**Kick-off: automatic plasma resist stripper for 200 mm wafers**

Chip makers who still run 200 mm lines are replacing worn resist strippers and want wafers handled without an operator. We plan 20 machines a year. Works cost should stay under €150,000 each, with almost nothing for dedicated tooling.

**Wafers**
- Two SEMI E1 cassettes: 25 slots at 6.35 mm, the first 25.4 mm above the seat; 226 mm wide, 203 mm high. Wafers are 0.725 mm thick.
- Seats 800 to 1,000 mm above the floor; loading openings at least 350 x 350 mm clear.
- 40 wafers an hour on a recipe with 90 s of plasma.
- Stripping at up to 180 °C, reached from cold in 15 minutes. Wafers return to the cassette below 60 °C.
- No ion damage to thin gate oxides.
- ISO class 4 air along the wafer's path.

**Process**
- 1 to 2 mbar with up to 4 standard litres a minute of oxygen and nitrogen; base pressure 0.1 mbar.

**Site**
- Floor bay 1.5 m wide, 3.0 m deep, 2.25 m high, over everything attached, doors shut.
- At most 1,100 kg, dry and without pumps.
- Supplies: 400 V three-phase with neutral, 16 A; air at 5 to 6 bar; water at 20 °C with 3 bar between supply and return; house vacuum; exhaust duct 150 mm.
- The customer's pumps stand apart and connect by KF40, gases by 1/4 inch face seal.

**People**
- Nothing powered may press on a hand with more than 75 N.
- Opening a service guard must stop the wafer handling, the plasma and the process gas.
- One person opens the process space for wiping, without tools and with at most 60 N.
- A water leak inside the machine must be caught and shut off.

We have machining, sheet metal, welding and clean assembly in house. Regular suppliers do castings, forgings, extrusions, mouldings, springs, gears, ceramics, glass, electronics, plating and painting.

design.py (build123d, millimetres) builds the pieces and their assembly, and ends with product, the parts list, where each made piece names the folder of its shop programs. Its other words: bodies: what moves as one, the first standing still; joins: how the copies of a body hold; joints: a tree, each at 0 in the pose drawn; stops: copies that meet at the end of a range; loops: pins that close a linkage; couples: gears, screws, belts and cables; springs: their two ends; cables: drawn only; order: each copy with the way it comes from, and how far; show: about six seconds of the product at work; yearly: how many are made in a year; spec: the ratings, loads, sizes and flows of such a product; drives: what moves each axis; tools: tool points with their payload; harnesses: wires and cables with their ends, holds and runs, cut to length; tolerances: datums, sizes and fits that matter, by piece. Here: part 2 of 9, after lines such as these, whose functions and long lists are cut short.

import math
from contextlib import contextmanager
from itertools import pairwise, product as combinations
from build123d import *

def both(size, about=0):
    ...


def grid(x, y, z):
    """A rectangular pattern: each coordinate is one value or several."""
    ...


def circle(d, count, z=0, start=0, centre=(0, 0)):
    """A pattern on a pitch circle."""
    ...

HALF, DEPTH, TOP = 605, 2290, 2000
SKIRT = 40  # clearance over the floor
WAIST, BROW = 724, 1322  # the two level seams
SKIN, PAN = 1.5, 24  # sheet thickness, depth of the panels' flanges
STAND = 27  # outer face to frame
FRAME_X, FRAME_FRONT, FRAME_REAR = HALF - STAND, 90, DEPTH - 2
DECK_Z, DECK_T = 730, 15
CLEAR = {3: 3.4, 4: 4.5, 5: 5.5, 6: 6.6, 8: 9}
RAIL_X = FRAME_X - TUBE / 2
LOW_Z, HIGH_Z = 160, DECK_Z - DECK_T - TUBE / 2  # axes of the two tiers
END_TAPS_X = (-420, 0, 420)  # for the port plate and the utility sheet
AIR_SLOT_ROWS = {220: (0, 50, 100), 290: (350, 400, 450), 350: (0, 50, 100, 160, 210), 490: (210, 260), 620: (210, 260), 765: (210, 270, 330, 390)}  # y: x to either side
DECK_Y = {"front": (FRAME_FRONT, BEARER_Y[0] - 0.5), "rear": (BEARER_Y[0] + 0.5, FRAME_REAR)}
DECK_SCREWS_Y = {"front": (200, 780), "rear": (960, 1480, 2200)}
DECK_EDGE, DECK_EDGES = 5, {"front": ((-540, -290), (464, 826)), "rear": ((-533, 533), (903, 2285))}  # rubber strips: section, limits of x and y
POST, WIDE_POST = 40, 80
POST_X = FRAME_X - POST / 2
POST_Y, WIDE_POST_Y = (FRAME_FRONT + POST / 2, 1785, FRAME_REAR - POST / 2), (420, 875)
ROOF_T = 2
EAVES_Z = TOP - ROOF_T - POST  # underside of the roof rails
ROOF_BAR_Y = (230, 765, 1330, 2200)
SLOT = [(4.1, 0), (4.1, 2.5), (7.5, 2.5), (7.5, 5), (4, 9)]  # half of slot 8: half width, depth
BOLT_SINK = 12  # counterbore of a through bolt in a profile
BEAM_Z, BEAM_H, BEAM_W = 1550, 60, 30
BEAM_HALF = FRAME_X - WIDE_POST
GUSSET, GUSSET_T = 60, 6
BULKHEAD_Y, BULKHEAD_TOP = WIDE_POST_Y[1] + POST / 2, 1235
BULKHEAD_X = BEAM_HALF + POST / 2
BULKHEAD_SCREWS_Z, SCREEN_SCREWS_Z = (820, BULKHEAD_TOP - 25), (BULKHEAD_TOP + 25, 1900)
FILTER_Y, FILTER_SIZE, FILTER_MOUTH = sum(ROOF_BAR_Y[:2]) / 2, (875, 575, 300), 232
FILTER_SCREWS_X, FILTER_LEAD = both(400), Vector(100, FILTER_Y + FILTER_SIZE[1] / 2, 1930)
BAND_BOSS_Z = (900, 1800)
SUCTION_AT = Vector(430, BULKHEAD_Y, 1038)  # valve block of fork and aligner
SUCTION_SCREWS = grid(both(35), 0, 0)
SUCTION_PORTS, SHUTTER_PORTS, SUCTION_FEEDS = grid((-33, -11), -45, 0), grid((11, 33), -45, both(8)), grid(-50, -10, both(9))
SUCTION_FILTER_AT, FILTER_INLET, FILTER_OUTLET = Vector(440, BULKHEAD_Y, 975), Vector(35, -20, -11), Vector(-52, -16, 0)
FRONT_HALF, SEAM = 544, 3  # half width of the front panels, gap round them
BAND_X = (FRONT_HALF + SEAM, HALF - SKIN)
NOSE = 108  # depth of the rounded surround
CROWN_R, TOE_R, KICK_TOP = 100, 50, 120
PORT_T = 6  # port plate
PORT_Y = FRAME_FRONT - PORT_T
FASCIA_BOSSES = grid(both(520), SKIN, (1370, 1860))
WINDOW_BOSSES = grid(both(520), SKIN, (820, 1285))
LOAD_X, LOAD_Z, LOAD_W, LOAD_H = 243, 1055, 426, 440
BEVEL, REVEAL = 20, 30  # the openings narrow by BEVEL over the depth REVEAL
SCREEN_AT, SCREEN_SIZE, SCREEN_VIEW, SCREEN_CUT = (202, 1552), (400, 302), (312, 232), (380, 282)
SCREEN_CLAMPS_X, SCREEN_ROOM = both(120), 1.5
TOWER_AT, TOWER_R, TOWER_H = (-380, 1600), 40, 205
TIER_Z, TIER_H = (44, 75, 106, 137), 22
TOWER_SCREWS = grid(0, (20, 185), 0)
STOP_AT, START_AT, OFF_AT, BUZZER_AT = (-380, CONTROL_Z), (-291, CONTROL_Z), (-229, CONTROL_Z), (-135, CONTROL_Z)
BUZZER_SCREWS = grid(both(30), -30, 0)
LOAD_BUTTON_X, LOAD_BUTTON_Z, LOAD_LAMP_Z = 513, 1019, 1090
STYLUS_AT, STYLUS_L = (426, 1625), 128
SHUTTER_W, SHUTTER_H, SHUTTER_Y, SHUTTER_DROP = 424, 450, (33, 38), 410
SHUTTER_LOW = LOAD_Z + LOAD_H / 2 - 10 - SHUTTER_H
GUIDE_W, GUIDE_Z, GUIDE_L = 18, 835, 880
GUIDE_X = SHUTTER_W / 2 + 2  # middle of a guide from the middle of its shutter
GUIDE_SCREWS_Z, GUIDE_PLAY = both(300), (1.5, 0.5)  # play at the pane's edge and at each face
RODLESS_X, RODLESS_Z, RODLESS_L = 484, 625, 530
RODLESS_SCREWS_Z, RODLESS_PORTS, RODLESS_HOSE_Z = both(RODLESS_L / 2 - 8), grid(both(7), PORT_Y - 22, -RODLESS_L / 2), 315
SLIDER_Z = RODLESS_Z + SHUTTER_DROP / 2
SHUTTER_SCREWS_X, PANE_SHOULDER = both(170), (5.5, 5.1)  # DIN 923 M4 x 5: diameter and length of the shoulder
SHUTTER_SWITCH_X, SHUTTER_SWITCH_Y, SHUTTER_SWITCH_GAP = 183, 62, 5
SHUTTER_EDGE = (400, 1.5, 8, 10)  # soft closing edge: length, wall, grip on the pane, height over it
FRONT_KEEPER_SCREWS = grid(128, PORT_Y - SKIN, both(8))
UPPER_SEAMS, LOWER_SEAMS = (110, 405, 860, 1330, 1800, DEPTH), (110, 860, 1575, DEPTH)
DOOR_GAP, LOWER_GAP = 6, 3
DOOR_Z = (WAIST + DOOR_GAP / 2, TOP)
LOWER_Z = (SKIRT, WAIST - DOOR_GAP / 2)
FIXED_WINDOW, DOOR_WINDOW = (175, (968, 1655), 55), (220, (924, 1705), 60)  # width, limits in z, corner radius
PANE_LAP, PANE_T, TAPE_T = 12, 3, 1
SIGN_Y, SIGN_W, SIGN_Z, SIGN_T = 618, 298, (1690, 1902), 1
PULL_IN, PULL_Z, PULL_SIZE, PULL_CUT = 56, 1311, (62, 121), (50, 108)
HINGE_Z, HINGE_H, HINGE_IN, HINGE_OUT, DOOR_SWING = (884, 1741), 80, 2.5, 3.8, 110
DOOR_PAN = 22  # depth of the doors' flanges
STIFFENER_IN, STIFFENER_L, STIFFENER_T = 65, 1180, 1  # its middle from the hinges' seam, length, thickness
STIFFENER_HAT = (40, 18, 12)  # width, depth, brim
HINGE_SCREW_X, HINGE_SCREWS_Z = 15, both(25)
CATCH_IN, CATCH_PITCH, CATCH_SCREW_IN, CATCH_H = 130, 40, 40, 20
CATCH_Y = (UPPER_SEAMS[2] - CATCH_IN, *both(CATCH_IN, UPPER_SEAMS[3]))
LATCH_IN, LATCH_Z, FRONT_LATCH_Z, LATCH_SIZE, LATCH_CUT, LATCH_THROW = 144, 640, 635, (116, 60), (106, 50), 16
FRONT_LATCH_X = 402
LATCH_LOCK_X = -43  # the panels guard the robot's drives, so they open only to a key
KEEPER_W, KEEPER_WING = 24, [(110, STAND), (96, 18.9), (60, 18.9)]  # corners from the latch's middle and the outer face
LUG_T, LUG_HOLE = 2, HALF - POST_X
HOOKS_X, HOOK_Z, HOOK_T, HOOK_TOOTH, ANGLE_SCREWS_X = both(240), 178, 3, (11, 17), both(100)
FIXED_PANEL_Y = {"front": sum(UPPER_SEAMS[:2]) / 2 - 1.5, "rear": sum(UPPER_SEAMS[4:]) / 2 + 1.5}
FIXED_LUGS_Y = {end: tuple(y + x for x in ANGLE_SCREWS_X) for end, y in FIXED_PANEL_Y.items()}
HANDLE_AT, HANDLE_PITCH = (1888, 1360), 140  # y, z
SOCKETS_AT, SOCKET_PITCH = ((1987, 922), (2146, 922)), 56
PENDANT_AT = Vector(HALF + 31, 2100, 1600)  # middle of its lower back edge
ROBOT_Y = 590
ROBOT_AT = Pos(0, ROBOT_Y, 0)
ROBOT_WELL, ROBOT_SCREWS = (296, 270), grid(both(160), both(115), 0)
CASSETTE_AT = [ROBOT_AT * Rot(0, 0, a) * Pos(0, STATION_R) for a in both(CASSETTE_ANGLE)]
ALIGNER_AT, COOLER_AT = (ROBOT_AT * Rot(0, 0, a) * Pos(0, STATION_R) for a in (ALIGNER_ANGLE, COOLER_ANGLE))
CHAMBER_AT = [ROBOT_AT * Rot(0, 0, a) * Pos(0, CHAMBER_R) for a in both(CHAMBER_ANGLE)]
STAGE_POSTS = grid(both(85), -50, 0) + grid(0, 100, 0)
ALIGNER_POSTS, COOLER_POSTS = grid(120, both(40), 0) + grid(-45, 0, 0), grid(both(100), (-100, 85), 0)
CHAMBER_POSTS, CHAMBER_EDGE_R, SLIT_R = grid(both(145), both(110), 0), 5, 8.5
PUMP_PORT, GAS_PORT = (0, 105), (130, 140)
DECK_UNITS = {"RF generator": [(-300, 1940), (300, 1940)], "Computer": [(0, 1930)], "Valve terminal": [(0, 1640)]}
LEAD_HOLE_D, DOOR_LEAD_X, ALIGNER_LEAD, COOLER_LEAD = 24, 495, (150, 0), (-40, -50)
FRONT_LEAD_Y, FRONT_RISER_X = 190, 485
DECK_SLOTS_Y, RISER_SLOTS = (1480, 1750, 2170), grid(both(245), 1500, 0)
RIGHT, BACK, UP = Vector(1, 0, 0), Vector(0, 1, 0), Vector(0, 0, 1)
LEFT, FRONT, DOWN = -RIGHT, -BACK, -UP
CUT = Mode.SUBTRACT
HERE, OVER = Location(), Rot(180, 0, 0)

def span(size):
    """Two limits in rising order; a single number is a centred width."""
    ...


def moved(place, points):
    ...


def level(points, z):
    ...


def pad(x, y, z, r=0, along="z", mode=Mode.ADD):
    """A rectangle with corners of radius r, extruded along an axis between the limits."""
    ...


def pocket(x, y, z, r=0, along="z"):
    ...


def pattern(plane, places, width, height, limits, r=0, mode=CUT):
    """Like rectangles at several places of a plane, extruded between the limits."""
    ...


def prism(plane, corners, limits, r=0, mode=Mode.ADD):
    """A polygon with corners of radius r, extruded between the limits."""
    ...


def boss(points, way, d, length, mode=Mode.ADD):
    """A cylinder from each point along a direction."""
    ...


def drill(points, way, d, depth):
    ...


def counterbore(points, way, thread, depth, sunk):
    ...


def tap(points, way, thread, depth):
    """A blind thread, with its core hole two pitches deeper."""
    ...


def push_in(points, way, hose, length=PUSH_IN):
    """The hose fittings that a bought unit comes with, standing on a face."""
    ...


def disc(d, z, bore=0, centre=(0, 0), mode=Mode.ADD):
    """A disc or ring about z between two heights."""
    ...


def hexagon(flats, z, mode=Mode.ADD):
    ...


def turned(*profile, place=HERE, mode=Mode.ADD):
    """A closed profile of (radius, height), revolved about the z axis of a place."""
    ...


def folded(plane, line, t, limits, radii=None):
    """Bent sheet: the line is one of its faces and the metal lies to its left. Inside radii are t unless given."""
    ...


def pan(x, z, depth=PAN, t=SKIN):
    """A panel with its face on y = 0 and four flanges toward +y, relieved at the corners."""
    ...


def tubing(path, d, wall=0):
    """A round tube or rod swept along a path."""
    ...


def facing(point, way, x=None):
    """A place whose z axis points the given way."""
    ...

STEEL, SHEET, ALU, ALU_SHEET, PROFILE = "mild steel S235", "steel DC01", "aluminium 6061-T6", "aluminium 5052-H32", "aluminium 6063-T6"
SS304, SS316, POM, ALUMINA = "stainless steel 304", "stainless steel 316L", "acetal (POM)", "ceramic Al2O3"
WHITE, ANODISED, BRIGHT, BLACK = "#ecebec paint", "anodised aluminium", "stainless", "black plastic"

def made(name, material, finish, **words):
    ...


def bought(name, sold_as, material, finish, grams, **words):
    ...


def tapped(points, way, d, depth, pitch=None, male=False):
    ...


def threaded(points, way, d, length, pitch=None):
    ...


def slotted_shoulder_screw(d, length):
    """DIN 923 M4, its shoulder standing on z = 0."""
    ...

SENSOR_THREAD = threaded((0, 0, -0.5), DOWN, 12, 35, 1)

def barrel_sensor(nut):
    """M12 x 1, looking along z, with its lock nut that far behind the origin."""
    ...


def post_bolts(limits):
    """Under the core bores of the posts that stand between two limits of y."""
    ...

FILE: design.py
def deck(limits, screws_y):
    """A deck plate with the holes for frame, posts, panels, door switches and eye bolts."""
    def within(points):
        return [p for p in points if limits[0] < p.Y < limits[1]]
    pad(2 * FRAME_X, limits, (DECK_Z - DECK_T, DECK_Z))
    counterbore(grid(both(RAIL_X), screws_y, DECK_Z), DOWN, 8, DECK_T, 8)
    counterbore(post_bolts(limits), UP, 8, DECK_T, 8.5)
    drill(within(grid(both(POST_X), FIXED_LUGS_Y["front"] + FIXED_LUGS_Y["rear"], DECK_Z)), DOWN, 5, DECK_T)
    drill(within([p for y in CATCH_Y for p in grid(both(HALF - CATCH_SCREW_IN), both(CATCH_PITCH / 2, y), DECK_Z)]), DOWN, 4, DECK_T)
    drill(within(grid(both(DOOR_LEAD_X), CATCH_Y, DECK_Z)), DOWN, LEAD_HOLE_D, DECK_T)
    drill(grid(both(440), (limits[0] + 90, limits[1] - 90), DECK_Z), DOWN, 10, DECK_T)


@made("Handling deck", ALU, ANODISED)
def make_handling_deck():
    with BuildPart() as plate:
        deck(DECK_Y["front"], DECK_SCREWS_Y["front"])
        pocket(ROBOT_WELL[0], both(ROBOT_WELL[1] / 2, ROBOT_Y), (DECK_Z - DECK_T, DECK_Z), 8)
        drill(level(moved(ROBOT_AT, ROBOT_SCREWS), DECK_Z), DOWN, 6, DECK_T)
        posts = [p for place in CASSETTE_AT for p in moved(place, STAGE_POSTS)] + moved(ALIGNER_AT, ALIGNER_POSTS) + moved(COOLER_AT, COOLER_POSTS)
        drill(level(posts, DECK_Z), DOWN, CLEAR[6], DECK_T)
        leads = [place.position for place in CASSETTE_AT] + moved(ALIGNER_AT, [ALIGNER_LEAD]) + moved(COOLER_AT, [COOLER_LEAD])
        drill(level(leads + grid(both(DOOR_LEAD_X) + both(SHUTTER_SWITCH_X), FRONT_LEAD_Y, 0), DECK_Z), DOWN, LEAD_HOLE_D, DECK_T)
        slots = [(x, y) for y, row in AIR_SLOT_ROWS.items() for x in sorted({side * x for side in (-1, 1) for x in row})]
        pattern(Plane.XY, slots, 30, 100, (DECK_Z - DECK_T, DECK_Z), 12)  # ways for clean air and cables
    return plate.part


@made("Process deck", ALU, ANODISED)
def make_process_deck():
    with BuildPart() as plate:
        deck(DECK_Y["rear"], DECK_SCREWS_Y["rear"])
        for points, d in ((CHAMBER_POSTS, CLEAR[8]), ([Vector(PUMP_PORT)], 70), ([Vector(GAS_PORT)], 25), ([Vector()], 50)):
            drill(level([p for place in CHAMBER_AT for p in moved(place, points)], DECK_Z), DOWN, d, DECK_T)
        drill([p for name, places in DECK_UNITS.items() for at in places for p in moved(Pos(*at, DECK_Z), unit_feet(name))], DOWN, 5, DECK_T)
        pattern(Plane.XY, grid(0, DECK_SLOTS_Y, 0), 260, 60, (DECK_Z - DECK_T, DECK_Z), 20)  # ways for cables and air
        pattern(Plane.XY, RISER_SLOTS, 50, 70, (DECK_Z - DECK_T, DECK_Z), 20)  # and for water
    return plate.part


def deck_edge(end):
    """A low dam, which keeps leaking water to the deck's openings over the drip tray."""
    (left, right), (front, rear) = DECK_EDGES[end]
    z = (DECK_Z, DECK_Z + DECK_EDGE)
    with BuildPart() as strip:
        pad((left, right), (front, rear), z)
        pocket((left + DECK_EDGE, right - DECK_EDGE), (front + DECK_EDGE, rear - DECK_EDGE), z)
    return strip.part


@bought("Front deck edge", "rubber strip 5 x 5, self-adhesive, 1.3 m", "rubber EPDM", "black rubber", 36)
def make_front_deck_edge():
    return deck_edge("front")


@bought("Rear deck edge", "rubber strip 5 x 5, self-adhesive, 5 m", "rubber EPDM", "black rubber", 146)
def make_rear_deck_edge():
    return deck_edge("rear")


@bought("Lead hole edge", "rubber ring 26 x 36 x 5, self-adhesive", "rubber EPDM", "black rubber", 3)
def make_lead_hole_edge():
    with BuildPart() as ring:
        disc(LEAD_HOLE_D + 12, (0, DECK_EDGE), LEAD_HOLE_D + 2)
    return ring.part


# ---------------------------------------------------------------- Upper frame


def slotted_profile(plane, cell, count, limits):
    """Profile of one or two square cells along the plane's x, with slot 8 in each outer face and a core bore in each cell."""
    cells = [((k - (count - 1) / 2) * cell, 0) for k in range(count)]
    slot = [(w, cell / 2 - deep) for w, deep in SLOT[::-1]] + [(-w, cell / 2 - deep) for w, deep in SLOT]
    faces = [Location(c, a) for c in cells for a in (0, 180)] + [Location(cells[0], 90), Location(cells[-1], -90)]
    low, high = span(limits)
    with BuildSketch(plane.offset(low), mode=Mode.PRIVATE) as section:
        RectangleRounded(cell * count, cell, 2)
        with Locations(*faces):
            Polygon(*slot, align=None, mode=CUT)
        with Locations(*cells):
            Circle(3.4, mode=CUT)
        with GridLocations(cell * count - 0.3 * cell, 0.7 * cell, 2, 2):
            Circle(cell / 4 - 6, mode=CUT)
        if count > 1:
            Rectangle(cell - 20, cell - 6, mode=CUT)
    extrude(section.sketch, amount=high - low)


@made("Post", PROFILE, ANODISED)
def make_post():
    with BuildPart() as post:
        slotted_profile(Plane.XY, POST, 1, (DECK_Z, EAVES_Z))
        drill((0, 0, EAVES_Z), DOWN, 8, 22)
        drill((0, 0, DECK_Z), UP, 8, 28)
    return post.part


@made("Front post", PROFILE, ANODISED)
def make_front_post():
    with BuildPart() as post:
        add(make_post())
        counterbore(grid(0, POST / 2, BAND_BOSS_Z), FRONT, 6, POST, BOLT_SINK)
    return post.part


@made("Wide post", PROFILE, ANODISED)
def make_wide_post():
    with BuildPart() as post:
        slotted_profile(Plane.XY, POST, 2, (DECK_Z, EAVES_Z))
        drill(grid(both(POST / 2), 0, EAVES_Z), DOWN, 8, 22)
        drill(grid(both(POST / 2), 0, DECK_Z), UP, 8, 28)
    return post.part


@made("Eaves profile", PROFILE, ANODISED)
def make_eaves_profile():
    with BuildPart() as rail:
        slotted_profile(Plane.ZX, POST, 1, (FRAME_FRONT, FRAME_REAR))
        counterbore(grid(0, POST_Y + WIDE_POST_Y, POST / 2), DOWN, 8, POST, BOLT_SINK)
        for side in (-1, 1):  # sunk from both faces, so that one piece serves either side
            counterbore(grid(side * POST / 2, ROOF_BAR_Y, 0), LEFT * side, 8, POST, BOLT_SINK)
    return rail.part


@made("Roof bar", PROFILE, ANODISED)
def make_roof_bar():
    half = FRAME_X - POST
    with BuildPart() as bar:
        slotted_profile(Plane.YZ, POST, 1, 2 * half)
        for side in (-1, 1):
            drill((side * half, 0, 0), LEFT * side, 8, 22)
        counterbore(grid(FILTER_SCREWS_X, 0, POST / 2), DOWN, 8, POST, BOLT_SINK)
    return bar.part


@made("Cross beam", PROFILE, ANODISED)
def make_cross_beam():
    with BuildPart() as beam:
        slotted_profile(Plane((0, 0, 0), x_dir=UP, z_dir=RIGHT), BEAM_W, 2, 2 * BEAM_HALF)
    return beam.part


@bought("Gusset", "die-cast corner gusset 60 x 60 x 28 for slot 8", "aluminium A380", "aluminium", 85)
def make_gusset():
    with BuildPart() as gusset:
        prism(Plane.XZ, [(0, 0), (GUSSET, 0), (GUSSET, GUSSET_T), (GUSSET_T, GUSSET), (0, GUSSET)], 28)
        pocket((GUSSET_T, GUSSET), 22, (GUSSET_T, GUSSET))
        drill((GUSSET / 2, 0, 0), UP, CLEAR[6], GUSSET_T)
        drill((0, 0, GUSSET / 2), RIGHT, CLEAR[6], GUSSET_T)
    return gusset.part


def slot_nut(thread, holes=(0,)):
    """The profile's face is z = 0 and its slot runs along x."""
    with BuildPart() as nut:
        prism(Plane.YZ, [(-6, -6.5), (6, -6.5), (6, -2.5), (3.9, -2.5), (3.9, -0.5), (-3.9, -0.5), (-3.9, -2.5), (-6, -2.5)], 18 + holes[-1] - holes[0])
        drill(grid(holes, 0, 0), DOWN, thread, 7)
    return nut.part


@bought("Slot nut M5", "T-slot nut for profile, slot 8, M5, slide-in, steel", STEEL, "zinc steel", 8, threads=tapped((0, 0, -0.5), DOWN, 5, 6))
def make_slot_nut_m5():
    return slot_nut(5)


@bought("Double slot nut M5", "T-slot nut for profile, slot 8, two M5 50 apart, slide-in, steel", STEEL, "zinc steel", 32, threads=tapped(grid(HINGE_SCREWS_Z, 0, -0.5), DOWN, 5, 6))
def make_double_slot_nut_m5():
    return slot_nut(5, HINGE_SCREWS_Z)


@bought("Slot nut M6", "T-slot nut for profile, slot 8, M6, slide-in, steel", STEEL, "zinc steel", 8, threads=tapped((0, 0, -0.5), DOWN, 6, 6))
def make_slot_nut_m6():
    return slot_nut(6)


@bought("Slot nut M8", "T-slot nut for profile, slot 8, M8, slide-in, steel", STEEL, "zinc steel", 7, threads=tapped((0, 0, -0.5), DOWN, 8, 6))
def make_slot_nut_m8():
    return slot_nut(8)


@made("Bulkhead", SS304, BRIGHT)
def make_bulkhead():
    with BuildPart() as sheet:
        pad(2 * BULKHEAD_X + 30, (0, 2), (DECK_Z + 2, BULKHEAD_TOP), 3, "y")
        pocket(640, (0, 2), (900, 1060), 20, "y")  # the arm's way to the chambers
        drill(grid(both(BULKHEAD_X), 0, BULKHEAD_SCREWS_Z), BACK, CLEAR[5], 2)
        drill([p + at - BACK * BULKHEAD_Y for at in (SUCTION_AT, SUCTION_FILTER_AT) for p in SUCTION_SCREWS], BACK, CLEAR[4], 2)
    return sheet.part


@made("Upper bulkhead", ALU_SHEET, WHITE)
def make_upper_bulkhead():
    with BuildPart() as sheet:
        pad(2 * BULKHEAD_X + 30, (0, 2), (BULKHEAD_TOP + 1, TOP - ROOF_T - 2), 3, "y")
        drill(grid(both(BULKHEAD_X), 0, SCREEN_SCREWS_Z), BACK, CLEAR[5], 2)
        drill((FILTER_LEAD.X, 0, FILTER_LEAD.Z), BACK, 40, 2)  # cable way
    return sheet.part


@bought("Suction valve block", "valve terminal, 2 suction valves with vacuum switches and 2 shutter valves, 24 V 6 W", "PA6-GF30", BLACK, 320, threads=tapped(SUCTION_SCREWS, FRONT, 4, 8))
def make_suction_valve_block():
    stations = (-33, -11, 11, 33)
    with BuildPart() as block:
        pad(100, (-20, 0), 36, 2, "y")
        pattern(Plane.XZ, grid(stations, 0, 0), 20, 34, (20, 45), 2, Mode.ADD)
        drill(SUCTION_PORTS + SHUTTER_PORTS, BACK, 4, 10)
        drill(SUCTION_FEEDS, RIGHT, 6, 10)
        drill(SUCTION_SCREWS, FRONT, 4, 8)
    return block.part


@bought("Suction filter", "in-line vacuum filter with bracket, push-in 6", "brass C360", "brass", 140, threads=tapped(SUCTION_SCREWS, FRONT, 4, 8))
def make_suction_filter():
    with BuildPart() as body:
        pattern(Plane.XZ, SUCTION_SCREWS, 20, 22, (0, 28), 3, Mode.ADD)
        boss(FILTER_OUTLET, RIGHT, 16, 104)
        drill(FILTER_OUTLET, RIGHT, 6, 94)
        drill(FILTER_INLET, UP, 6, 11)
        drill(SUCTION_SCREWS, FRONT, 4, 8)
    return body.part


FILTER_UNIT = "fan filter unit 875 x 575 with EC motor, H14, inlet guard, 720 m3/h, 230 V 120 W, hung by four M8"
FILTER_TAPS = grid(FILTER_SCREWS_X, [y - FILTER_Y for y in ROOF_BAR_Y[:2]], 0)


@bought("Fan filter box", FILTER_UNIT, "galvanised steel DX51D", "zinc steel", 18900, threads=tapped(FILTER_TAPS, DOWN, 8, 20))
def make_fan_filter_box():
    length, width, height = FILTER_SIZE
    with BuildPart() as box:
        pad(length, width, (-height, 0))
        pocket(length - 100, width - 60, (75 - height, -2))  # plenum over the filter panel
        pocket(length - 40, width - 40, (-height, 5 - height))
        disc(240, (0, POST))  # inlet collar, up to the roof
        disc(FILTER_MOUTH, (-2, POST), mode=CUT)
        for d in range(20, 221, 20):  # finger guard
            disc(d + 2, (POST - 6, POST - 4), d - 2)
        pattern(Plane.XY, [HERE, Rot(0, 0, 90)], 236, 3, (POST - 7, POST - 5), mode=Mode.ADD)
        disc(90, (75 - height, -130))  # motor
        disc(12, (-130, -110))
        drill(FILTER_TAPS, DOWN, 8, 20)
    return box.part


@bought("Fan filter wheel", FILTER_UNIT, "aluminium", "black paint", 3080)
def make_fan_filter_wheel():
    with BuildPart() as wheel:
        disc(310, (-129, -124), 12.1)
        pattern(Plane.XY, [Rot(0, 0, 360 * k / 7) * Pos(118, 0) * Rot(0, 0, 55) for k in range(7)], 80, 3, (-124, -30), mode=Mode.ADD)
        disc(310, (-30, -27), 200)
    return wheel.part


# ---------------------------------------------------------------- Front


def on_front(at):
    """The place of a control on the front: z toward the operator, y up."""
    return facing((at[0], 0, at[1]), FRONT, RIGHT)


def latch_places(x, z):
    """Left and right latch of a panel, each with its x toward the near edge."""
    return [Pos(-x, 0, z) * Rot(0, 180, 0), Pos(x, 0, z)]


@made("Port plate", ALU_SHEET, ANODISED)
def make_port_plate():
    y = (PORT_Y, FRAME_FRONT)
    with BuildPart() as plate:
        pad(2 * FRAME_X, y, (240, 1900), 5, "y")
        pattern(Plane.ZX, grid(LOAD_Z, both(LOAD_X), 0), LOAD_H - 30, LOAD_W - 30, y, 5)
        pattern(Plane.ZX, grid(465, both(LOAD_X), 0), 330, 360, y, 20)  # service openings
        pocket(940, y, (1350, 1840), 20, "y")  # access to the controls
        drill(grid(both(RODLESS_X), PORT_Y, RODLESS_HOSE_Z) + grid(both(LOAD_BUTTON_X), PORT_Y, LOAD_Z), BACK, 40, PORT_T)  # ways of hoses and cables
        through = FASCIA_BOSSES + WINDOW_BOSSES + grid(both(POST_X), 0, BAND_BOSS_Z) + grid(END_TAPS_X, 0, HIGH_Z)
        drill([(p.X, PORT_Y, p.Z) for p in through], BACK, CLEAR[6], PORT_T)
        guides = grid([x + dx for x in both(LOAD_X) for dx in both(GUIDE_X + 3)], 0, [GUIDE_Z + z for z in GUIDE_SCREWS_Z])
        drill([(p.X, PORT_Y, p.Z) for p in guides], BACK, CLEAR[5], PORT_T)
        taps = grid(both(RODLESS_X), 0, [RODLESS_Z + z for z in RODLESS_SCREWS_Z])
        taps += [p for place in latch_places(FRONT_LATCH_X, FRONT_LATCH_Z) for p in moved(place, FRONT_KEEPER_SCREWS)]
        drill([(p.X, PORT_Y, p.Z) for p in taps], BACK, 4, PORT_T)
        drill(grid(both(SHUTTER_SWITCH_X), PORT_Y, SLIDER_Z), BACK, 12, PORT_T)
    return plate.part


@made("Shutter guide", POM, BLACK)
def make_shutter_guide():
    with BuildPart() as guide:
        pad(GUIDE_W, (SHUTTER_Y[0] - 4, PORT_Y), GUIDE_L)
        pocket((-GUIDE_W / 2, SHUTTER_W / 2 - GUIDE_X + GUIDE_PLAY[0]), (SHUTTER_Y[0] - GUIDE_PLAY[1], SHUTTER_Y[1] + GUIDE_PLAY[1]), GUIDE_L)
        tap(grid(3, PORT_Y, GUIDE_SCREWS_Z), FRONT, 5, 14)
    return guide.part


@made("Shutter pane", "acrylic", "clear #e0480c")
def make_shutter_pane():
    with BuildPart() as pane:
        pad(SHUTTER_W, SHUTTER_Y, (SHUTTER_LOW, SHUTTER_LOW + SHUTTER_H), 4, "y")
        drill(grid(SHUTTER_SCREWS_X, SHUTTER_Y[0], SLIDER_Z), BACK, PANE_SHOULDER[0] + 0.5, 5)
    return pane.part


@bought("Shutter edge", "sponge rubber edge profile for 5 mm panes, 400 long", "rubber EPDM", "grey rubber", 30)
def make_shutter_edge():
    (length, wall, grip, height), top = SHUTTER_EDGE, SHUTTER_LOW + SHUTTER_H
    with BuildPart() as edge:
        pad(length, (SHUTTER_Y[0] - wall, SHUTTER_Y[1] + wall), (top - grip, top + height))
        fillet(edge.edges().filter_by(Axis.X).group_by(Axis.Z)[-1], 3)
        pocket(length, SHUTTER_Y, (top - grip, top))
    return edge.part


@bought("Pane shoulder screw", "slotted shoulder screw DIN 923, shoulder 5.5 x 5, M4", SS304, BRIGHT, 2.5, threads=threaded((0, 0, 0), DOWN, 4, 6))
def make_pane_shoulder_screw():
    """It tightens on the shutter bar, so the acrylic is not clamped and cannot creep."""
    return slotted_shoulder_screw(*PANE_SHOULDER)


@bought("Shutter interlock switch", "coded magnetic safety switch M12 x 1, 2 channels, range 8, 24 V", "PBT-GF30", "red plastic", 12, threads=SENSOR_THREAD)
def make_shutter_interlock_switch():
    """The robot has torque only while both shutters are shut."""
    return barrel_sensor(FRAME_FRONT - SHUTTER_SWITCH_Y)


@bought("Shutter interlock magnet", "coded magnet M12 x 1 for safety switch", "PBT-GF30", "red plastic", 6, threads=threaded((0, 0, 0), DOWN, 12, 8, 1))
def make_shutter_interlock_magnet():
    with BuildPart() as magnet:
        disc(12, (-8, 0))
        hexagon(14, (0, SHUTTER_SWITCH_Y - SHUTTER_SWITCH_GAP - SHUTTER_Y[1] - 9))
    return magnet.part


@made("Shutter bar", ALU, ANODISED)
def make_shutter_bar():
    reach = RODLESS_X - LOAD_X
    with BuildPart() as bar:
        pad((-190, reach + 14), (SHUTTER_Y[1] + 3, SHUTTER_Y[1] + 9), 28, 3, "y")
        pad(380, (SHUTTER_Y[1], SHUTTER_Y[1] + 3), 28, 3, "y")
        drill(grid(SHUTTER_SCREWS_X, SHUTTER_Y[1], 0), BACK, 4, 9)
        drill(grid(reach, SHUTTER_Y[1], both(7)), BACK, CLEAR[4], 9)
        drill((SHUTTER_SWITCH_X - LOAD_X, SHUTTER_Y[1], 0), BACK, 12, 9)
    return bar.part


@made("Slotted shutter guide", POM, BLACK)
def make_slotted_shutter_guide():
    with BuildPart() as guide:
        add(make_shutter_guide())
        pocket(GUIDE_W, (SHUTTER_Y[1] + 2.5, SHUTTER_Y[1] + 10.5), GUIDE_L - 14, 3, "x")  # the shutter bar passes to its cylinder
    return guide.part


# Less the shutter's own 16 N, it closes with 40 N
RODLESS = "rodless air cylinder 12 x 410, with reed switches and pilot check valve, 56 N at 5 bar"


@bought("Shutter cylinder", RODLESS, "aluminium", "aluminium", 480)
def make_shutter_cylinder():
    with BuildPart() as barrel:
        pad(24, (PORT_Y - 24, PORT_Y), RODLESS_L, 2)
        pattern(Plane.ZX, grid(both(RODLESS_L / 2 - 10), 0, 0), 20, 28, (PORT_Y - 30, PORT_Y), mode=Mode.ADD)  # end caps
        drill(grid(0, PORT_Y, RODLESS_SCREWS_Z), FRONT, CLEAR[4], 30)
        push_in(RODLESS_PORTS, DOWN, 4)
    return barrel.part


@bought("Shutter slider", RODLESS, "aluminium", "black anodised", 90, threads=tapped(grid(0, SHUTTER_Y[1] + 9, both(7, SHUTTER_DROP / 2)), BACK, 4, 8))
def make_shutter_slider():
    z = both(40, SHUTTER_DROP / 2)
    with BuildPart() as slider:
        pad(30, (SHUTTER_Y[1] + 9, PORT_Y - 8), z)
        pocket(24.1, (PORT_Y - 24.05, PORT_Y), z)
        drill(grid(0, SHUTTER_Y[1] + 9, both(7, SHUTTER_DROP / 2)), BACK, 4, 8)
    return slider.part


@made("Surround band", SHEET, WHITE)
def make_surround_band():
    with BuildPart() as band:
        folded(Plane.YZ, [(NOSE, TOP), (0, TOP), (0, SKIRT), (NOSE, SKIRT)], SKIN, BAND_X[1] - BAND_X[0], [CROWN_R - SKIN, TOE_R - SKIN])
    return band.part


@made("Surround cheek", SHEET, WHITE)
def make_surround_cheek():
    with BuildPart() as cheek:
        pad(SKIN, (0, NOSE), (SKIRT, TOP))
        fillet(cheek.edges().filter_by(Axis.X).sort_by_distance((0, 0, TOP))[0], CROWN_R)
        fillet(cheek.edges().filter_by(Axis.X).sort_by_distance((0, 0, SKIRT))[0], TOE_R)
    return cheek.part


@made("Kick strip", SHEET, WHITE)
def make_kick_strip():
    with BuildPart() as strip:
        folded(Plane.YZ, [(PAN, KICK_TOP), (0, KICK_TOP), (0, SKIRT), (NOSE, SKIRT)], SKIN, 2 * BAND_X[0], [SKIN, TOE_R - SKIN])
    return strip.part


def weld_boss(d, length):
    with BuildPart() as stud:
        disc(d, (0, length))
        tap((0, 0, length), DOWN, 6, 14)
    return stud.part


@made("Front boss", STEEL, WHITE)
def make_front_boss():
    return weld_boss(16, PORT_Y - SKIN)


@made("Fascia", SHEET, WHITE)
def make_fascia():
    low = BROW + SEAM / 2
    with BuildPart() as fascia:
        folded(Plane.YZ, [(NOSE, TOP), (0, TOP), (0, low), (PAN, low)], SKIN, 2 * FRONT_HALF, [CROWN_R - SKIN, SKIN])
        pattern(Plane.XZ, [SCREEN_AT], *SCREEN_CUT, (-SKIN, 0), 1)
        drill(on_front(STOP_AT).position, BACK, 22.3, SKIN)  # IEC 60947-5-1 hole 22
        drill([on_front(at).position for at in (START_AT, OFF_AT, BUZZER_AT)] + moved(on_front(TOWER_AT), [Vector(0, TOWER_H / 2)]), BACK, 16.2, SKIN)
        drill(moved(on_front(TOWER_AT), TOWER_SCREWS) + moved(on_front(BUZZER_AT), BUZZER_SCREWS), BACK, CLEAR[4], SKIN)
    return fascia.part


@made("Load panel", SHEET, WHITE)
def make_load_panel():
    with BuildPart() as panel:
        pan(2 * FRONT_HALF, (WAIST + SEAM / 2, BROW - SEAM / 2))
        pattern(Plane.XZ, grid(both(LOAD_X), LOAD_Z, 0), LOAD_W, LOAD_H, (-SKIN, 0), 1)
        drill(grid(both(LOAD_BUTTON_X), 0, (LOAD_BUTTON_Z, LOAD_LAMP_Z)), BACK, 16.2, SKIN)
    return panel.part


def reveal(length):
    """One bevelled side of a load opening. Its edge lies along x and the opening is toward +z; the slope is mitred at both ends."""
    slope = Vector(0, REVEAL - SKIN, BEVEL)
    face = Plane((0, SKIN, 0), x_dir=RIGHT, z_dir=RIGHT.cross(slope))
    with BuildPart() as strip:
        folded(Plane.YZ, [(REVEAL, BEVEL), (SKIN, 0), (SKIN, -16)], SKIN, length - 4)
        for side in (-1, 1):
            prism(face, [(side * length / 2, 0), (side * length / 2, slope.length), (side * (length / 2 - BEVEL), slope.length)], 4 * SKIN, mode=CUT)
    return strip.part


@made("Level reveal", SHEET, WHITE)
def make_level_reveal():
    return reveal(LOAD_W)


@made("Upright reveal", SHEET, WHITE)
def make_upright_reveal():
    return reveal(LOAD_H)


def lift_off_panel(width, z, latch_x, latch_z):
    with BuildPart() as panel:
        pan(width, z)
        pattern(Plane.XZ, grid(both(latch_x), latch_z, 0), *LATCH_CUT, (-SKIN, 0), 2)
    return panel.part


@made("Lower front panel", SHEET, WHITE)
def make_lower_front_panel():
    return lift_off_panel(2 * FRONT_HALF, (KICK_TOP + SEAM, WAIST - SEAM), FRONT_LATCH_X, FRONT_LATCH_Z)


def panel_hook(reach):
    """A bracket on the sill, whose two teeth enter the hanging rail of a lift-off panel."""
    (near, far), half, tip = HOOK_TOOTH, HOOKS_X[1] + HOOK_T / 2, SKIN + 0.2
    with BuildPart() as hook:
        folded(Plane.XY, [(half, tip), (half, reach), (-half, reach), (-half, tip)], HOOK_T, (HOOK_Z - 24, HOOK_Z))
        for x in HOOKS_X:
            prism(Plane.YZ, [(near, HOOK_Z), (far, HOOK_Z), (far, HOOK_Z + 3), (far - 2, HOOK_Z + 5), (near + 2, HOOK_Z + 5), (near, HOOK_Z + 3)], both(HOOK_T / 2, x))
    return hook.part


@made("Front panel hook", SHEET, WHITE)
def make_front_panel_hook():
    return panel_hook(FRAME_FRONT)


@made("Front latch keeper", SHEET, "zinc steel")
def make_front_latch_keeper():
    with BuildPart() as keeper:
        folded(Plane.XY, [(140, PORT_Y), (110, PORT_Y), (110, 18.9), (60, 18.9)], SKIN, 30)
        drill(FRONT_KEEPER_SCREWS, BACK, CLEAR[4], SKIN)
    return keeper.part


# ---------------------------------------------------------------- Controls

TOUCH_PANEL = "touch panel 15 inch 4:3, cut-out 380 x 282, 24 V 24 W"


@bought("Touch panel housing", TOUCH_PANEL, "PC-ABS V0", "#4b4750 plastic", 4300)
def make_touch_panel_housing():
    with BuildPart() as housing:
        pad(*SCREEN_SIZE, (0, 10), 6)
        chamfer(housing.edges().group_by(Axis.Z)[-1], 2)
        pad(SCREEN_CUT[0] - 0.6, SCREEN_CUT[1] - 0.6, (-55, 0), 3)
        pocket(*[size + 2 * SCREEN_ROOM for size in SCREEN_VIEW], (7, 10))
        drill((12 - SCREEN_SIZE[0] / 2, 12, 10), DOWN, 5, 1)  # power lamp
        pattern(Plane.XY, grid(SCREEN_CLAMPS_X, both(SCREEN_CUT[1] / 2), 0), 16, 10, (-22, -16))  # seats of the clamps
    return housing.part


@bought("Touch panel screen", TOUCH_PANEL, "glass", "#fbfbff plastic", 275)
def make_touch_panel_screen():
    with BuildPart() as screen:
        pad(*SCREEN_VIEW, (7, 9))
    return screen.part


@bought("Touch panel clamp", "mounting clip with jack screw, for a touch panel", STEEL, "zinc steel", 15)
def make_touch_panel_clamp():
    with BuildPart() as clamp:
        prism(Plane.YZ, [(-5, -22), (9, -22), (9, -SKIN), (2, -SKIN), (2, -16), (-5, -16)], 16)
    return clamp.part


STYLUS = "touch stylus with adhesive holder and tether"


@bought("Stylus holder", STYLUS, "ABS", BLACK, 4)
def make_stylus_holder():
    with BuildPart() as holder:
        pad(13, 22, (0, 16), 3, "y")
        drill((0, -11, 9), BACK, 7, 22)
    return holder.part


@bought("Stylus", STYLUS, "ABS", BLACK, 6)
def make_stylus():
    with BuildPart() as pen:
        turned((0, 0), (1, 0), (3.5, 14), (3.5, 53), (4.5, 53), (4.5, STYLUS_L - 3), (2.5, STYLUS_L), (0, STYLUS_L), place=facing((0, -42, 9), BACK))
    return pen.part


TOWER = "wall signal light, 4 tiers, LED, 24 V 5 W"


def tower_lens(mode):
    """Four bands on a spine, which lies inside the body."""
    for z in TIER_Z:
        with BuildSketch(Plane.ZX.offset(z), mode=Mode.PRIVATE) as band:
            Circle(TOWER_R)
            Circle(TOWER_R - 5, mode=CUT)
            with Locations((6, 0)):
                Rectangle(TOWER_R, 2 * TOWER_R, align=(Align.MIN, Align.CENTER), mode=Mode.INTERSECT)
        extrude(band.sketch, amount=TIER_H, mode=mode)
    pad(6, (TIER_Z[0], TIER_Z[-1] + TIER_H), (TOWER_R - 7, TOWER_R - 3), mode=mode)


@bought("Signal light body", TOWER, "ABS", "white plastic", 300, threads=tapped(TOWER_SCREWS, UP, 4, 8))
def make_signal_light_body():
    with BuildPart() as body:
        boss((0, 0, 0), BACK, 2 * TOWER_R, TOWER_H)
        fillet(body.edges().filter_by(GeomType.CIRCLE), 3)
        split(bisect_by=Plane.XY)
        tower_lens(CUT)
        drill(TOWER_SCREWS, UP, 4, 8)
    return body.part


@bought("Signal light lens", TOWER, "PC", "#b4b0b6 plastic", 52)
def make_signal_light_lens():
    with BuildPart() as lens:
        tower_lens(Mode.ADD)
        drill([Vector(0, 0, TOWER_R + 1).rotate(Axis.Y, a) for a in range(-60, 61, 24)], BACK, 6, TOWER_H)  # flutes
    return lens.part


@bought("Buzzer", "panel sounder 83 x 83, 24 V 2 W", "ABS", "#dedcd8 plastic", 110, threads=tapped(BUZZER_SCREWS, UP, 4, 8))
def make_buzzer():
    with BuildPart() as case:
        pad(83, 83, (0, 15), 5)
        fillet(case.edges().group_by(Axis.Z)[-1], 2)
        disc(52, (14, 15), centre=(0, 9), mode=CUT)
        drill([p for k in range(4) for p in circle(14 * k, max(6 * k, 1), 14, centre=(0, 9))], DOWN, 4, 4)
        drill(BUZZER_SCREWS, UP, 4, 8)
    return case.part


STOP_BUTTON = "emergency stop button 22 mm, 40 mm head, twist release, 2 NC, with guard ring"


@bought("Stop button guard", STOP_BUTTON, "PA6", "#f59a14 plastic", 30)
def make_stop_button_guard():
    with BuildPart() as guard:
        turned((11.1, 0), (37, 0), (43, 8), (44, 40), (41, 40), (40, 9), (35, 2), (11.1, 2))
        prism(Plane.YZ, [(-14, 14), (14, 14), (30, 50), (-30, 50)], 100, 6, CUT)  # side gaps for the fingers
    return guard.part


@bought("Stop button body", STOP_BUTTON, "PA6", BLACK, 42, threads=threaded((0, 0, 0), DOWN, 22, 14, 1.5))
def make_stop_button_body():
    with BuildPart() as body:
        turned((0, -46), (10, -46), (10, -14), (11, -14), (11, 2), (15, 2), (15, 13), (7.05, 13), (7.05, 0), (0, 0))
    return body.part


@bought("Stop button head", STOP_BUTTON, "PA6", "#d3202a plastic", 14)
def make_stop_button_head():
    with BuildPart() as head:
        turned((0, 5), (7, 5), (7, 20), (16, 20), (20, 25), (20, 38), (0, 38))
        fillet(head.edges().group_by(Axis.Z)[-1], 6)
    return head.part


@bought("Stop button nut", STOP_BUTTON, "PA6", "grey plastic", 4, threads=tapped((0, 0, -SKIN), DOWN, 22, 7, 1.5))
def make_stop_button_nut():
    with BuildPart() as nut:
        disc(30, (-SKIN - 7, -SKIN), 22)
    return nut.part


PUSH_BUTTON = "panel push button 16 mm, momentary, two changeover contacts, raised cap, lit 24 V"
LOAD_LAMP = "panel indicator lamp 16 mm, LED, 24 V, green"


@bought("Push button body", PUSH_BUTTON, "PA6", BLACK, 10, threads=threaded((0, 0, 0), DOWN, 16, 14, 1))
def make_push_button_body():
    with BuildPart() as body:
        turned((0, -30), (7, -30), (7, -14), (8, -14), (8, 0), (11.5, 0), (11.5, 9), (9.05, 9), (9.05, 2), (0, 2))
    return body.part


def button_cap():
    with BuildPart() as cap:
        disc(18, (4.5, 13))
        fillet(cap.edges().group_by(Axis.Z)[-1], 1.5)
    return cap.part


@bought("Green button cap", PUSH_BUTTON, "PC", "#1f8a34 plastic", 2)
def make_green_button_cap():
    return button_cap()


@bought("Red button cap", PUSH_BUTTON, "PC", "#a8182a plastic", 2)
def make_red_button_cap():
    return button_cap()


@bought("Panel nut", "panel nut M16 x 1", "brass C360", "nickel", 3, threads=tapped((0, 0, -SKIN), DOWN, 16, 3, 1))
def make_panel_nut():
    with BuildPart() as nut:
        hexagon(19, (-SKIN - 3, -SKIN))
        drill((0, 0, 0), DOWN, 16, 5)
    return nut.part


@bought("Load lamp", LOAD_LAMP, "PC", "#1f7a2c plastic", 10, threads=threaded((0, 0, 0), DOWN, 16, 14, 1))
def make_load_lamp():
    with BuildPart() as lamp:
        turned((0, -28), (7, -28), (7, -14), (8, -14), (8, 0), (11, 0), (11, 2), (9, 2), (9, 8), (0, 8))
        fillet(lamp.edges().group_by(Axis.Z)[-1], 5)
    return lamp.part


# ---------------------------------------------------------------- Sides, roof and rear


def bay(k):
    """Width and middle of the upper side panel between two seams."""
    return UPPER_SEAMS[k + 1] - UPPER_SEAMS[k], (UPPER_SEAMS[k] + UPPER_SEAMS[k + 1]) / 2


def window_cut(window):
    width, z, r = window
    pocket(width, (0, SKIN), z, r, "y")


def window_pane(window):
    width, (low, high), r = window
    with BuildPart() as pane:
        pad(width + 2 * PANE_LAP, (SKIN + TAPE_T, SKIN + TAPE_T + PANE_T), (low - PANE_LAP, high + PANE_LAP), r + PANE_LAP, "y")
    return pane.part


def window_tape(window):
    """A frame of double-sided foam tape, on which the acrylic can grow against the steel."""
    (width, (low, high), r), y = window, (SKIN, SKIN + TAPE_T)
    with BuildPart() as tape:
        pad(width + 2 * PANE_LAP, y, (low - PANE_LAP, high + PANE_LAP), r + PANE_LAP, "y")
        pocket(width, y, (low, high), r, "y")
    return tape.part


@made("Window panel", SHEET, WHITE)
def make_window_panel():
    with BuildPart() as panel:
        pan(bay(0)[0] - DOOR_GAP + 3, DOOR_Z)
        window_cut(FIXED_WINDOW)
    return panel.part


@made("Panel pane", "acrylic", "clear")
def make_panel_pane():
    return window_pane(FIXED_WINDOW)


@made("Door pane", "acrylic", "clear")
def make_door_pane():
    return window_pane(DOOR_WINDOW)


@made("Panel pane tape", "foam", "grey plastic")
def make_panel_pane_tape():
    return window_tape(FIXED_WINDOW)


@made("Door pane tape", "foam", "grey plastic")
def make_door_pane_tape():
    return window_tape(DOOR_WINDOW)


def side_door(width, free, window=None):
    """free is the side of the opening edge, +1 or -1 in x."""
    with BuildPart() as door:
        pan(width - DOOR_GAP, DOOR_Z, DOOR_PAN)
        pattern(Plane.XZ, [(free * (width / 2 - PULL_IN), PULL_Z)], *PULL_CUT, (-SKIN, 0), 2)
        drill(grid(both(CATCH_PITCH / 2, free * (width / 2 - CATCH_IN)), 15, DOOR_Z[0]), UP, CLEAR[4], SKIN)
        if window:
            window_cut(window)
    return door.part


@made("Right window door", SHEET, WHITE)
def make_right_window_door():
    return side_door(bay(1)[0], 1, DOOR_WINDOW)


@made("Left window door", SHEET, WHITE)
def make_left_window_door():
    return side_door(bay(1)[0], -1, DOOR_WINDOW)


@made("Left hung door", SHEET, WHITE)
def make_left_hung_door():
    return side_door(bay(2)[0], 1)


@made("Right hung door", SHEET, WHITE)
def make_right_hung_door():
    return side_door(bay(3)[0], -1)


@made("Door stiffener", SHEET, WHITE)
def make_door_stiffener():
    """A top hat: with the door's skin it makes a closed tube, which keeps the door from twisting."""
    width, depth, brim = STIFFENER_HAT
    half = [(width / 2 - STIFFENER_T, SKIN + depth - STIFFENER_T), (width / 2 - STIFFENER_T, SKIN), (width / 2 + brim, SKIN)]
    with BuildPart() as hat:
        folded(Plane.XY, [(-x, y) for x, y in half[::-1]] + half, STIFFENER_T, both(STIFFENER_L / 2, sum(DOOR_Z) / 2))
    return hat.part


@made("Rear side panel", SHEET, WHITE)
def make_rear_side_panel():
    with BuildPart() as panel:
        pan(bay(4)[0] - DOOR_GAP + 3, DOOR_Z)
    return panel.part


@made("Pendant panel", SHEET, WHITE)
def make_pendant_panel():
    middle = FIXED_PANEL_Y["rear"]
    with BuildPart() as panel:
        add(make_rear_side_panel())
        drill(grid(HANDLE_AT[0] - middle, 0, both(HANDLE_PITCH / 2, HANDLE_AT[1])), BACK, CLEAR[4], SKIN)
        for y, z in SOCKETS_AT:
            drill(grid(y - middle, 0, both(SOCKET_PITCH / 2, z)), BACK, CLEAR[4], SKIN)
            drill((y - middle, 0, z), BACK, 24, SKIN)
    return panel.part


def lower_side_panel(k):
    width = LOWER_SEAMS[k + 1] - LOWER_SEAMS[k]
    return lift_off_panel(width - LOWER_GAP, LOWER_Z, width / 2 - LATCH_IN, LATCH_Z)


@made("Long lower panel", SHEET, WHITE)
def make_long_lower_panel():
    return lower_side_panel(0)


@made("Lower panel", SHEET, WHITE)
def make_lower_panel():
    return lower_side_panel(1)

@made("Hanging rail", SHEET, WHITE)
def make_hanging_rail():
    z = (HOOK_Z, HOOK_Z + HOOK_T)
    with BuildPart() as rail:
        pad(2 * HOOKS_X[1] + 60, (SKIN, PAN), z)
        pattern(Plane.XY, grid(HOOKS_X, sum(HOOK_TOOTH) / 2, 0), HOOK_T + 0.6, HOOK_TOOTH[1] - HOOK_TOOTH[0] + 0.4, z)
    return rail.part


@made("Panel hook", SHEET, WHITE)
def make_panel_hook():
    return panel_hook(STAND)


@made("Panel angle", SHEET, WHITE)
def make_panel_angle():
    with BuildPart() as angle:
        folded(Plane.YZ, [(SKIN, 25), (SKIN, 0), (LUG_HOLE + 10, 0)], LUG_T, 2 * ANGLE_SCREWS_X[1] + 30)
        drill(grid(ANGLE_SCREWS_X, LUG_HOLE, 0), UP, CLEAR[5], LUG_T)
    return angle.part


@made("Latch keeper", SHEET, WHITE)
def make_latch_keeper():
    with BuildPart() as keeper:
        folded(Plane.XY, [(LATCH_IN - 4, STAND), *KEEPER_WING], SKIN, KEEPER_W)
    return keeper.part


@made("Double latch keeper", SHEET, WHITE)
def make_double_latch_keeper():
    """Lies behind a seam and takes the bolts of both panels."""
    with BuildPart() as keeper:
        folded(Plane.XY, [(2 * LATCH_IN - x, y) for x, y in KEEPER_WING[::-1]] + KEEPER_WING, SKIN, KEEPER_W)
    return keeper.part


def snap_in_cup(size, cut, depth):
    """A flanged cup that snaps into a cut-out by a barb above and below."""
    pad(size[0], (-2.5, 0), size[1], 3, "y")
    pad(cut[0] - 0.3, (0, depth), cut[1] - 0.3, 2, "y")
    for side in (-1, 1):
        edge = side * cut[1] / 2
        prism(Plane.YZ, [(SKIN, edge - side), (SKIN, edge + 0.6 * side), (SKIN + 8, edge - side)], 24)


LATCH = "flush slide latch 116 x 60, snap-in, sprung bolt, with key lock"


def latch_case():
    with BuildPart() as case:
        snap_in_cup(LATCH_SIZE, LATCH_CUT, 26)
        pocket((-30, 42), (-2.5, 23.1), 32, 3, "y")
        boss((LATCH_LOCK_X, -2.5, 0), FRONT, 16, 0.5)
        pocket(both(1, LATCH_LOCK_X), (-3, 6), 8)  # keyway
        pocket((0, LATCH_CUT[0] / 2), (18.9, 23.1), 20.2)
        pad((14 - LATCH_THROW, 18 - LATCH_THROW), (20, 23.1), 32)  # the bolt's inner stop
    return case.part


@bought("Latch case", LATCH, "zinc", "#55504f paint", 110)
def make_latch_case():
    return latch_case()


@bought("Front latch case", LATCH, "zinc", "#b9b9bd paint", 110)
def make_front_latch_case():
    return latch_case()


@bought("Latch bolt", LATCH, "zinc", "nickel", 40)
def make_latch_bolt():
    with BuildPart() as bolt:
        prism(Plane.XY, [(18, 1), (42, 1), (42, 19), (68, 19), (68, 21), (64, 23), (18, 23)], 20)
        pocket((22, 38), (1, 16), 20)  # finger hollow
    return bolt.part


@bought("Door pull", "recessed pull 62 x 121, snap-in", "ABS", "#7c7678 plastic", 45)
def make_door_pull():
    with BuildPart() as pull:
        snap_in_cup(PULL_SIZE, PULL_CUT, 20)
        pocket(32, (-2.5, 2), 92, 4, "y")
        pocket(44, (2, 18), 100, 4, "y")
    return pull.part


@made("Warning plate", ALU_SHEET, "#f2e020 paint")
def make_warning_plate():
    with BuildPart() as plate:
        pad(SIGN_W, (-SIGN_T, 0), SIGN_Z, 3, "y")
    return plate.part


HINGE = "lift-off cabinet hinge 80, for 22 mm returns, with stop at 110 degrees, 30 kg a pair"


def hinge_frame_leaf(hand):
    """The seam is x = 0 and the door lies toward x = hand."""
    low, pin = (-HINGE_H / 2, 0), (hand * HINGE_IN, -HINGE_OUT)
    with BuildPart() as leaf:
        pad((-hand * 1.25, hand * 25), (STAND - 2.5, STAND), HINGE_H)
        pad(2.5, (-HINGE_OUT, STAND), low)
        disc(7, low, centre=pin)
        disc(4, (0, 22), centre=pin)
        pattern(Plane.XY, [Pos(pin) * Rot(0, 0, -hand * DOOR_SWING) * Pos(hand * 5.5, HINGE_OUT - 1.5)], 11, 3, low, mode=Mode.ADD)  # stop
        drill(grid(hand * HINGE_SCREW_X, STAND, HINGE_SCREWS_Z), FRONT, CLEAR[5], 2.5)
    return leaf.part


def hinge_door_leaf(hand):
    high, pin = (0, HINGE_H / 2), (hand * HINGE_IN, -HINGE_OUT)
    with BuildPart() as leaf:
        pad((hand * 0.8, hand * DOOR_GAP / 2), (-HINGE_OUT, 20), high)
        disc(7, high, centre=pin)
        drill((*pin, 0), UP, 4.1, 24)
    return leaf.part


@bought("Left hinge frame leaf", HINGE + ", left", STEEL, WHITE, 70)
def make_left_hinge_frame_leaf():
    return hinge_frame_leaf(1)


@bought("Left hinge door leaf", HINGE + ", left", STEEL, WHITE, 25)
def make_left_hinge_door_leaf():
    return hinge_door_leaf(1)


@bought("Right hinge frame leaf", HINGE + ", right", STEEL, WHITE, 70)
def make_right_hinge_frame_leaf():
    return hinge_frame_leaf(-1)


@bought("Right hinge door leaf", HINGE + ", right", STEEL, WHITE, 25)
def make_right_hinge_door_leaf():
    return hinge_door_leaf(-1)


@bought("Door interlock switch", "coded safety door switch with 60 N magnetic catch, 2 channels, 24 V", "PBT-GF30", "red plastic", 70)
def make_door_interlock_switch():
    """The catch holds a door shut against 1 g sideways, and lets go at 50 N on the pull."""
    with BuildPart() as switch:
        pad(60, (STAND - 1, STAND + 25), (DECK_Z, DECK_Z + CATCH_H), 2)
        counterbore(grid(both(CATCH_PITCH / 2), CATCH_SCREW_IN, DECK_Z + CATCH_H), DOWN, 4, CATCH_H, 8)
    return switch.part


STRIKE_TAPS = grid(both(CATCH_PITCH / 2), 15, DOOR_Z[0] + SKIN)


@bought("Door interlock magnet", "coded magnet for safety door switch", "PBT-GF30", "red plastic", 45, threads=tapped(STRIKE_TAPS, UP, 4, 8))
def make_door_interlock_magnet():
    with BuildPart() as magnet:
        pad(60, (5, STAND - 1), (DOOR_Z[0] + SKIN, DECK_Z + CATCH_H), 2)
        drill(STRIKE_TAPS, UP, 4, 8)
    return magnet.part


HANDLE_TAPS, SOCKET_TAPS = grid(0, 0, both(HANDLE_PITCH / 2)), grid(0, 0, both(SOCKET_PITCH / 2))


@bought("Panel handle", "slim bar handle, holes 140 apart", "aluminium", "black anodised", 25, threads=tapped(HANDLE_TAPS, FRONT, 4, 7))
def make_panel_handle():
    with BuildPart() as handle:
        boss(HANDLE_TAPS, FRONT, 12, 8)
        pad(8, (-8, -4), HANDLE_PITCH)
        drill(HANDLE_TAPS, FRONT, 4, 7)
    return handle.part


@bought("Pendant socket", "panel socket, 12 pins, with cap", "PA6", "#2a1f20 plastic", 60, threads=tapped(SOCKET_TAPS, FRONT, 4, 8))
def make_pendant_socket():
    with BuildPart() as socket:
        pad(42, (-21, 0), 78, 16, "y")
        fillet(socket.edges().group_by(Axis.Y)[0], 4)
        boss((0, 0, 0), BACK, 23, 18)
        drill(SOCKET_TAPS, FRONT, 4, 8)
    return socket.part


@made("Pendant cradle", SHEET, WHITE)
def make_pendant_cradle():
    """In the pendant's coordinates: x outward, y rearward, z up."""
    wall = HALF - PENDANT_AT.X
    with BuildPart() as cradle:
        folded(Plane.XZ, [(wall, 138), (wall, 90), (-2, 90), (-2, -2), (49, -2), (49, 12)], 2, 70)
    return cradle.part


PENDANT = "robot teach pendant with stop button, 3 m lead and plug, 24 V 6 W"
PENDANT_OUTLINE = [(-92, 0), (92, 0), (112, 110), (112, 180), (-112, 180), (-112, 110)]
# The lead hangs in two loops over the cradle
PENDANT_LEAD = [(28, 70, 0), (27, 85, -50), (23, 143, -145), (14, 181, -245), (4, 156, -325), (-6, 100, -348), (-19, 36, -308), (-24, -43, -215),
                (-24, -107, -80), (-24, -123, 62), (-24, -92, 142), (-24, -10, 160), (-24, 85, 125), (-24, 138, 0), (-24, 151, -110), (-23, 171, -248),
                (-23, 141, -338), (-21, 80, -367), (-9, -15, -326), (-8, -50, -215), (-10, -75, -60), (-10, -89, 62), (-10, -68, 138), (-10, -5, 159),
                (-10, 55, 128), (-9, 58, 0), (0, -26, -108), (6, -80, -200), (5, -90, -315)]


@bought("Pendant case", PENDANT, "PC-ABS", "#1e1a1c plastic", 900)
def make_pendant_case():
    with BuildPart() as case:
        prism(Plane.YZ, PENDANT_OUTLINE, (0, 46.5), 22)
        fillet(case.edges().group_by(Axis.X)[0] + case.edges().group_by(Axis.X)[-1], 8)
        pocket((43, 47), 168, (16, 140), 12, "x")
        boss((30, 112, 158), BACK, 26, 18)  # mode key switch
        boss((30, 100, 158), BACK, 20, 14)
    return case.part


@bought("Pendant keypad", PENDANT, "PC", "#8f898b plastic", 120)
def make_pendant_keypad():
    with BuildPart() as keypad:
        pad((43, 46), 168, (16, 140), 12, "x")
        pocket((45, 46), 118, (40, 132), 2, "x")  # screen
        pattern(Plane.YZ, grid(both(72), range(42, 130, 14), 0) + grid(range(-48, 49, 16), 27, 0), 11, 9, (46, 47), 2, Mode.ADD)
    return keypad.part


@bought("Pendant stop button", PENDANT, "PA6", "#d0204a plastic", 15)
def make_pendant_stop_button():
    with BuildPart() as head:
        turned((0, 0), (8, 0), (8, 5), (14, 6), (14, 12), (10, 15), (0, 15), place=facing((46.5, -20, 158), RIGHT))
    return head.part


@bought("Pendant lead", PENDANT, "rubber CR", "black rubber", 480)
def make_pendant_lead():
    with BuildPart() as lead:
        with BuildLine(mode=Mode.PRIVATE) as path:
            Spline(*PENDANT_LEAD, tangents=(DOWN, DOWN))
        tubing(path.wire(), 11)
    return lead.part


@bought("Pendant plug", PENDANT, "PA6", "#171213 plastic", 70)
def make_pendant_plug():
    with BuildPart() as plug:
        turned((0, 0), (8, 0), (10, 25), (19, 45), (19, 68), (21, 68), (21, 88), (0, 88), place=facing(PENDANT_LEAD[-1], DOWN))
    return plug.part
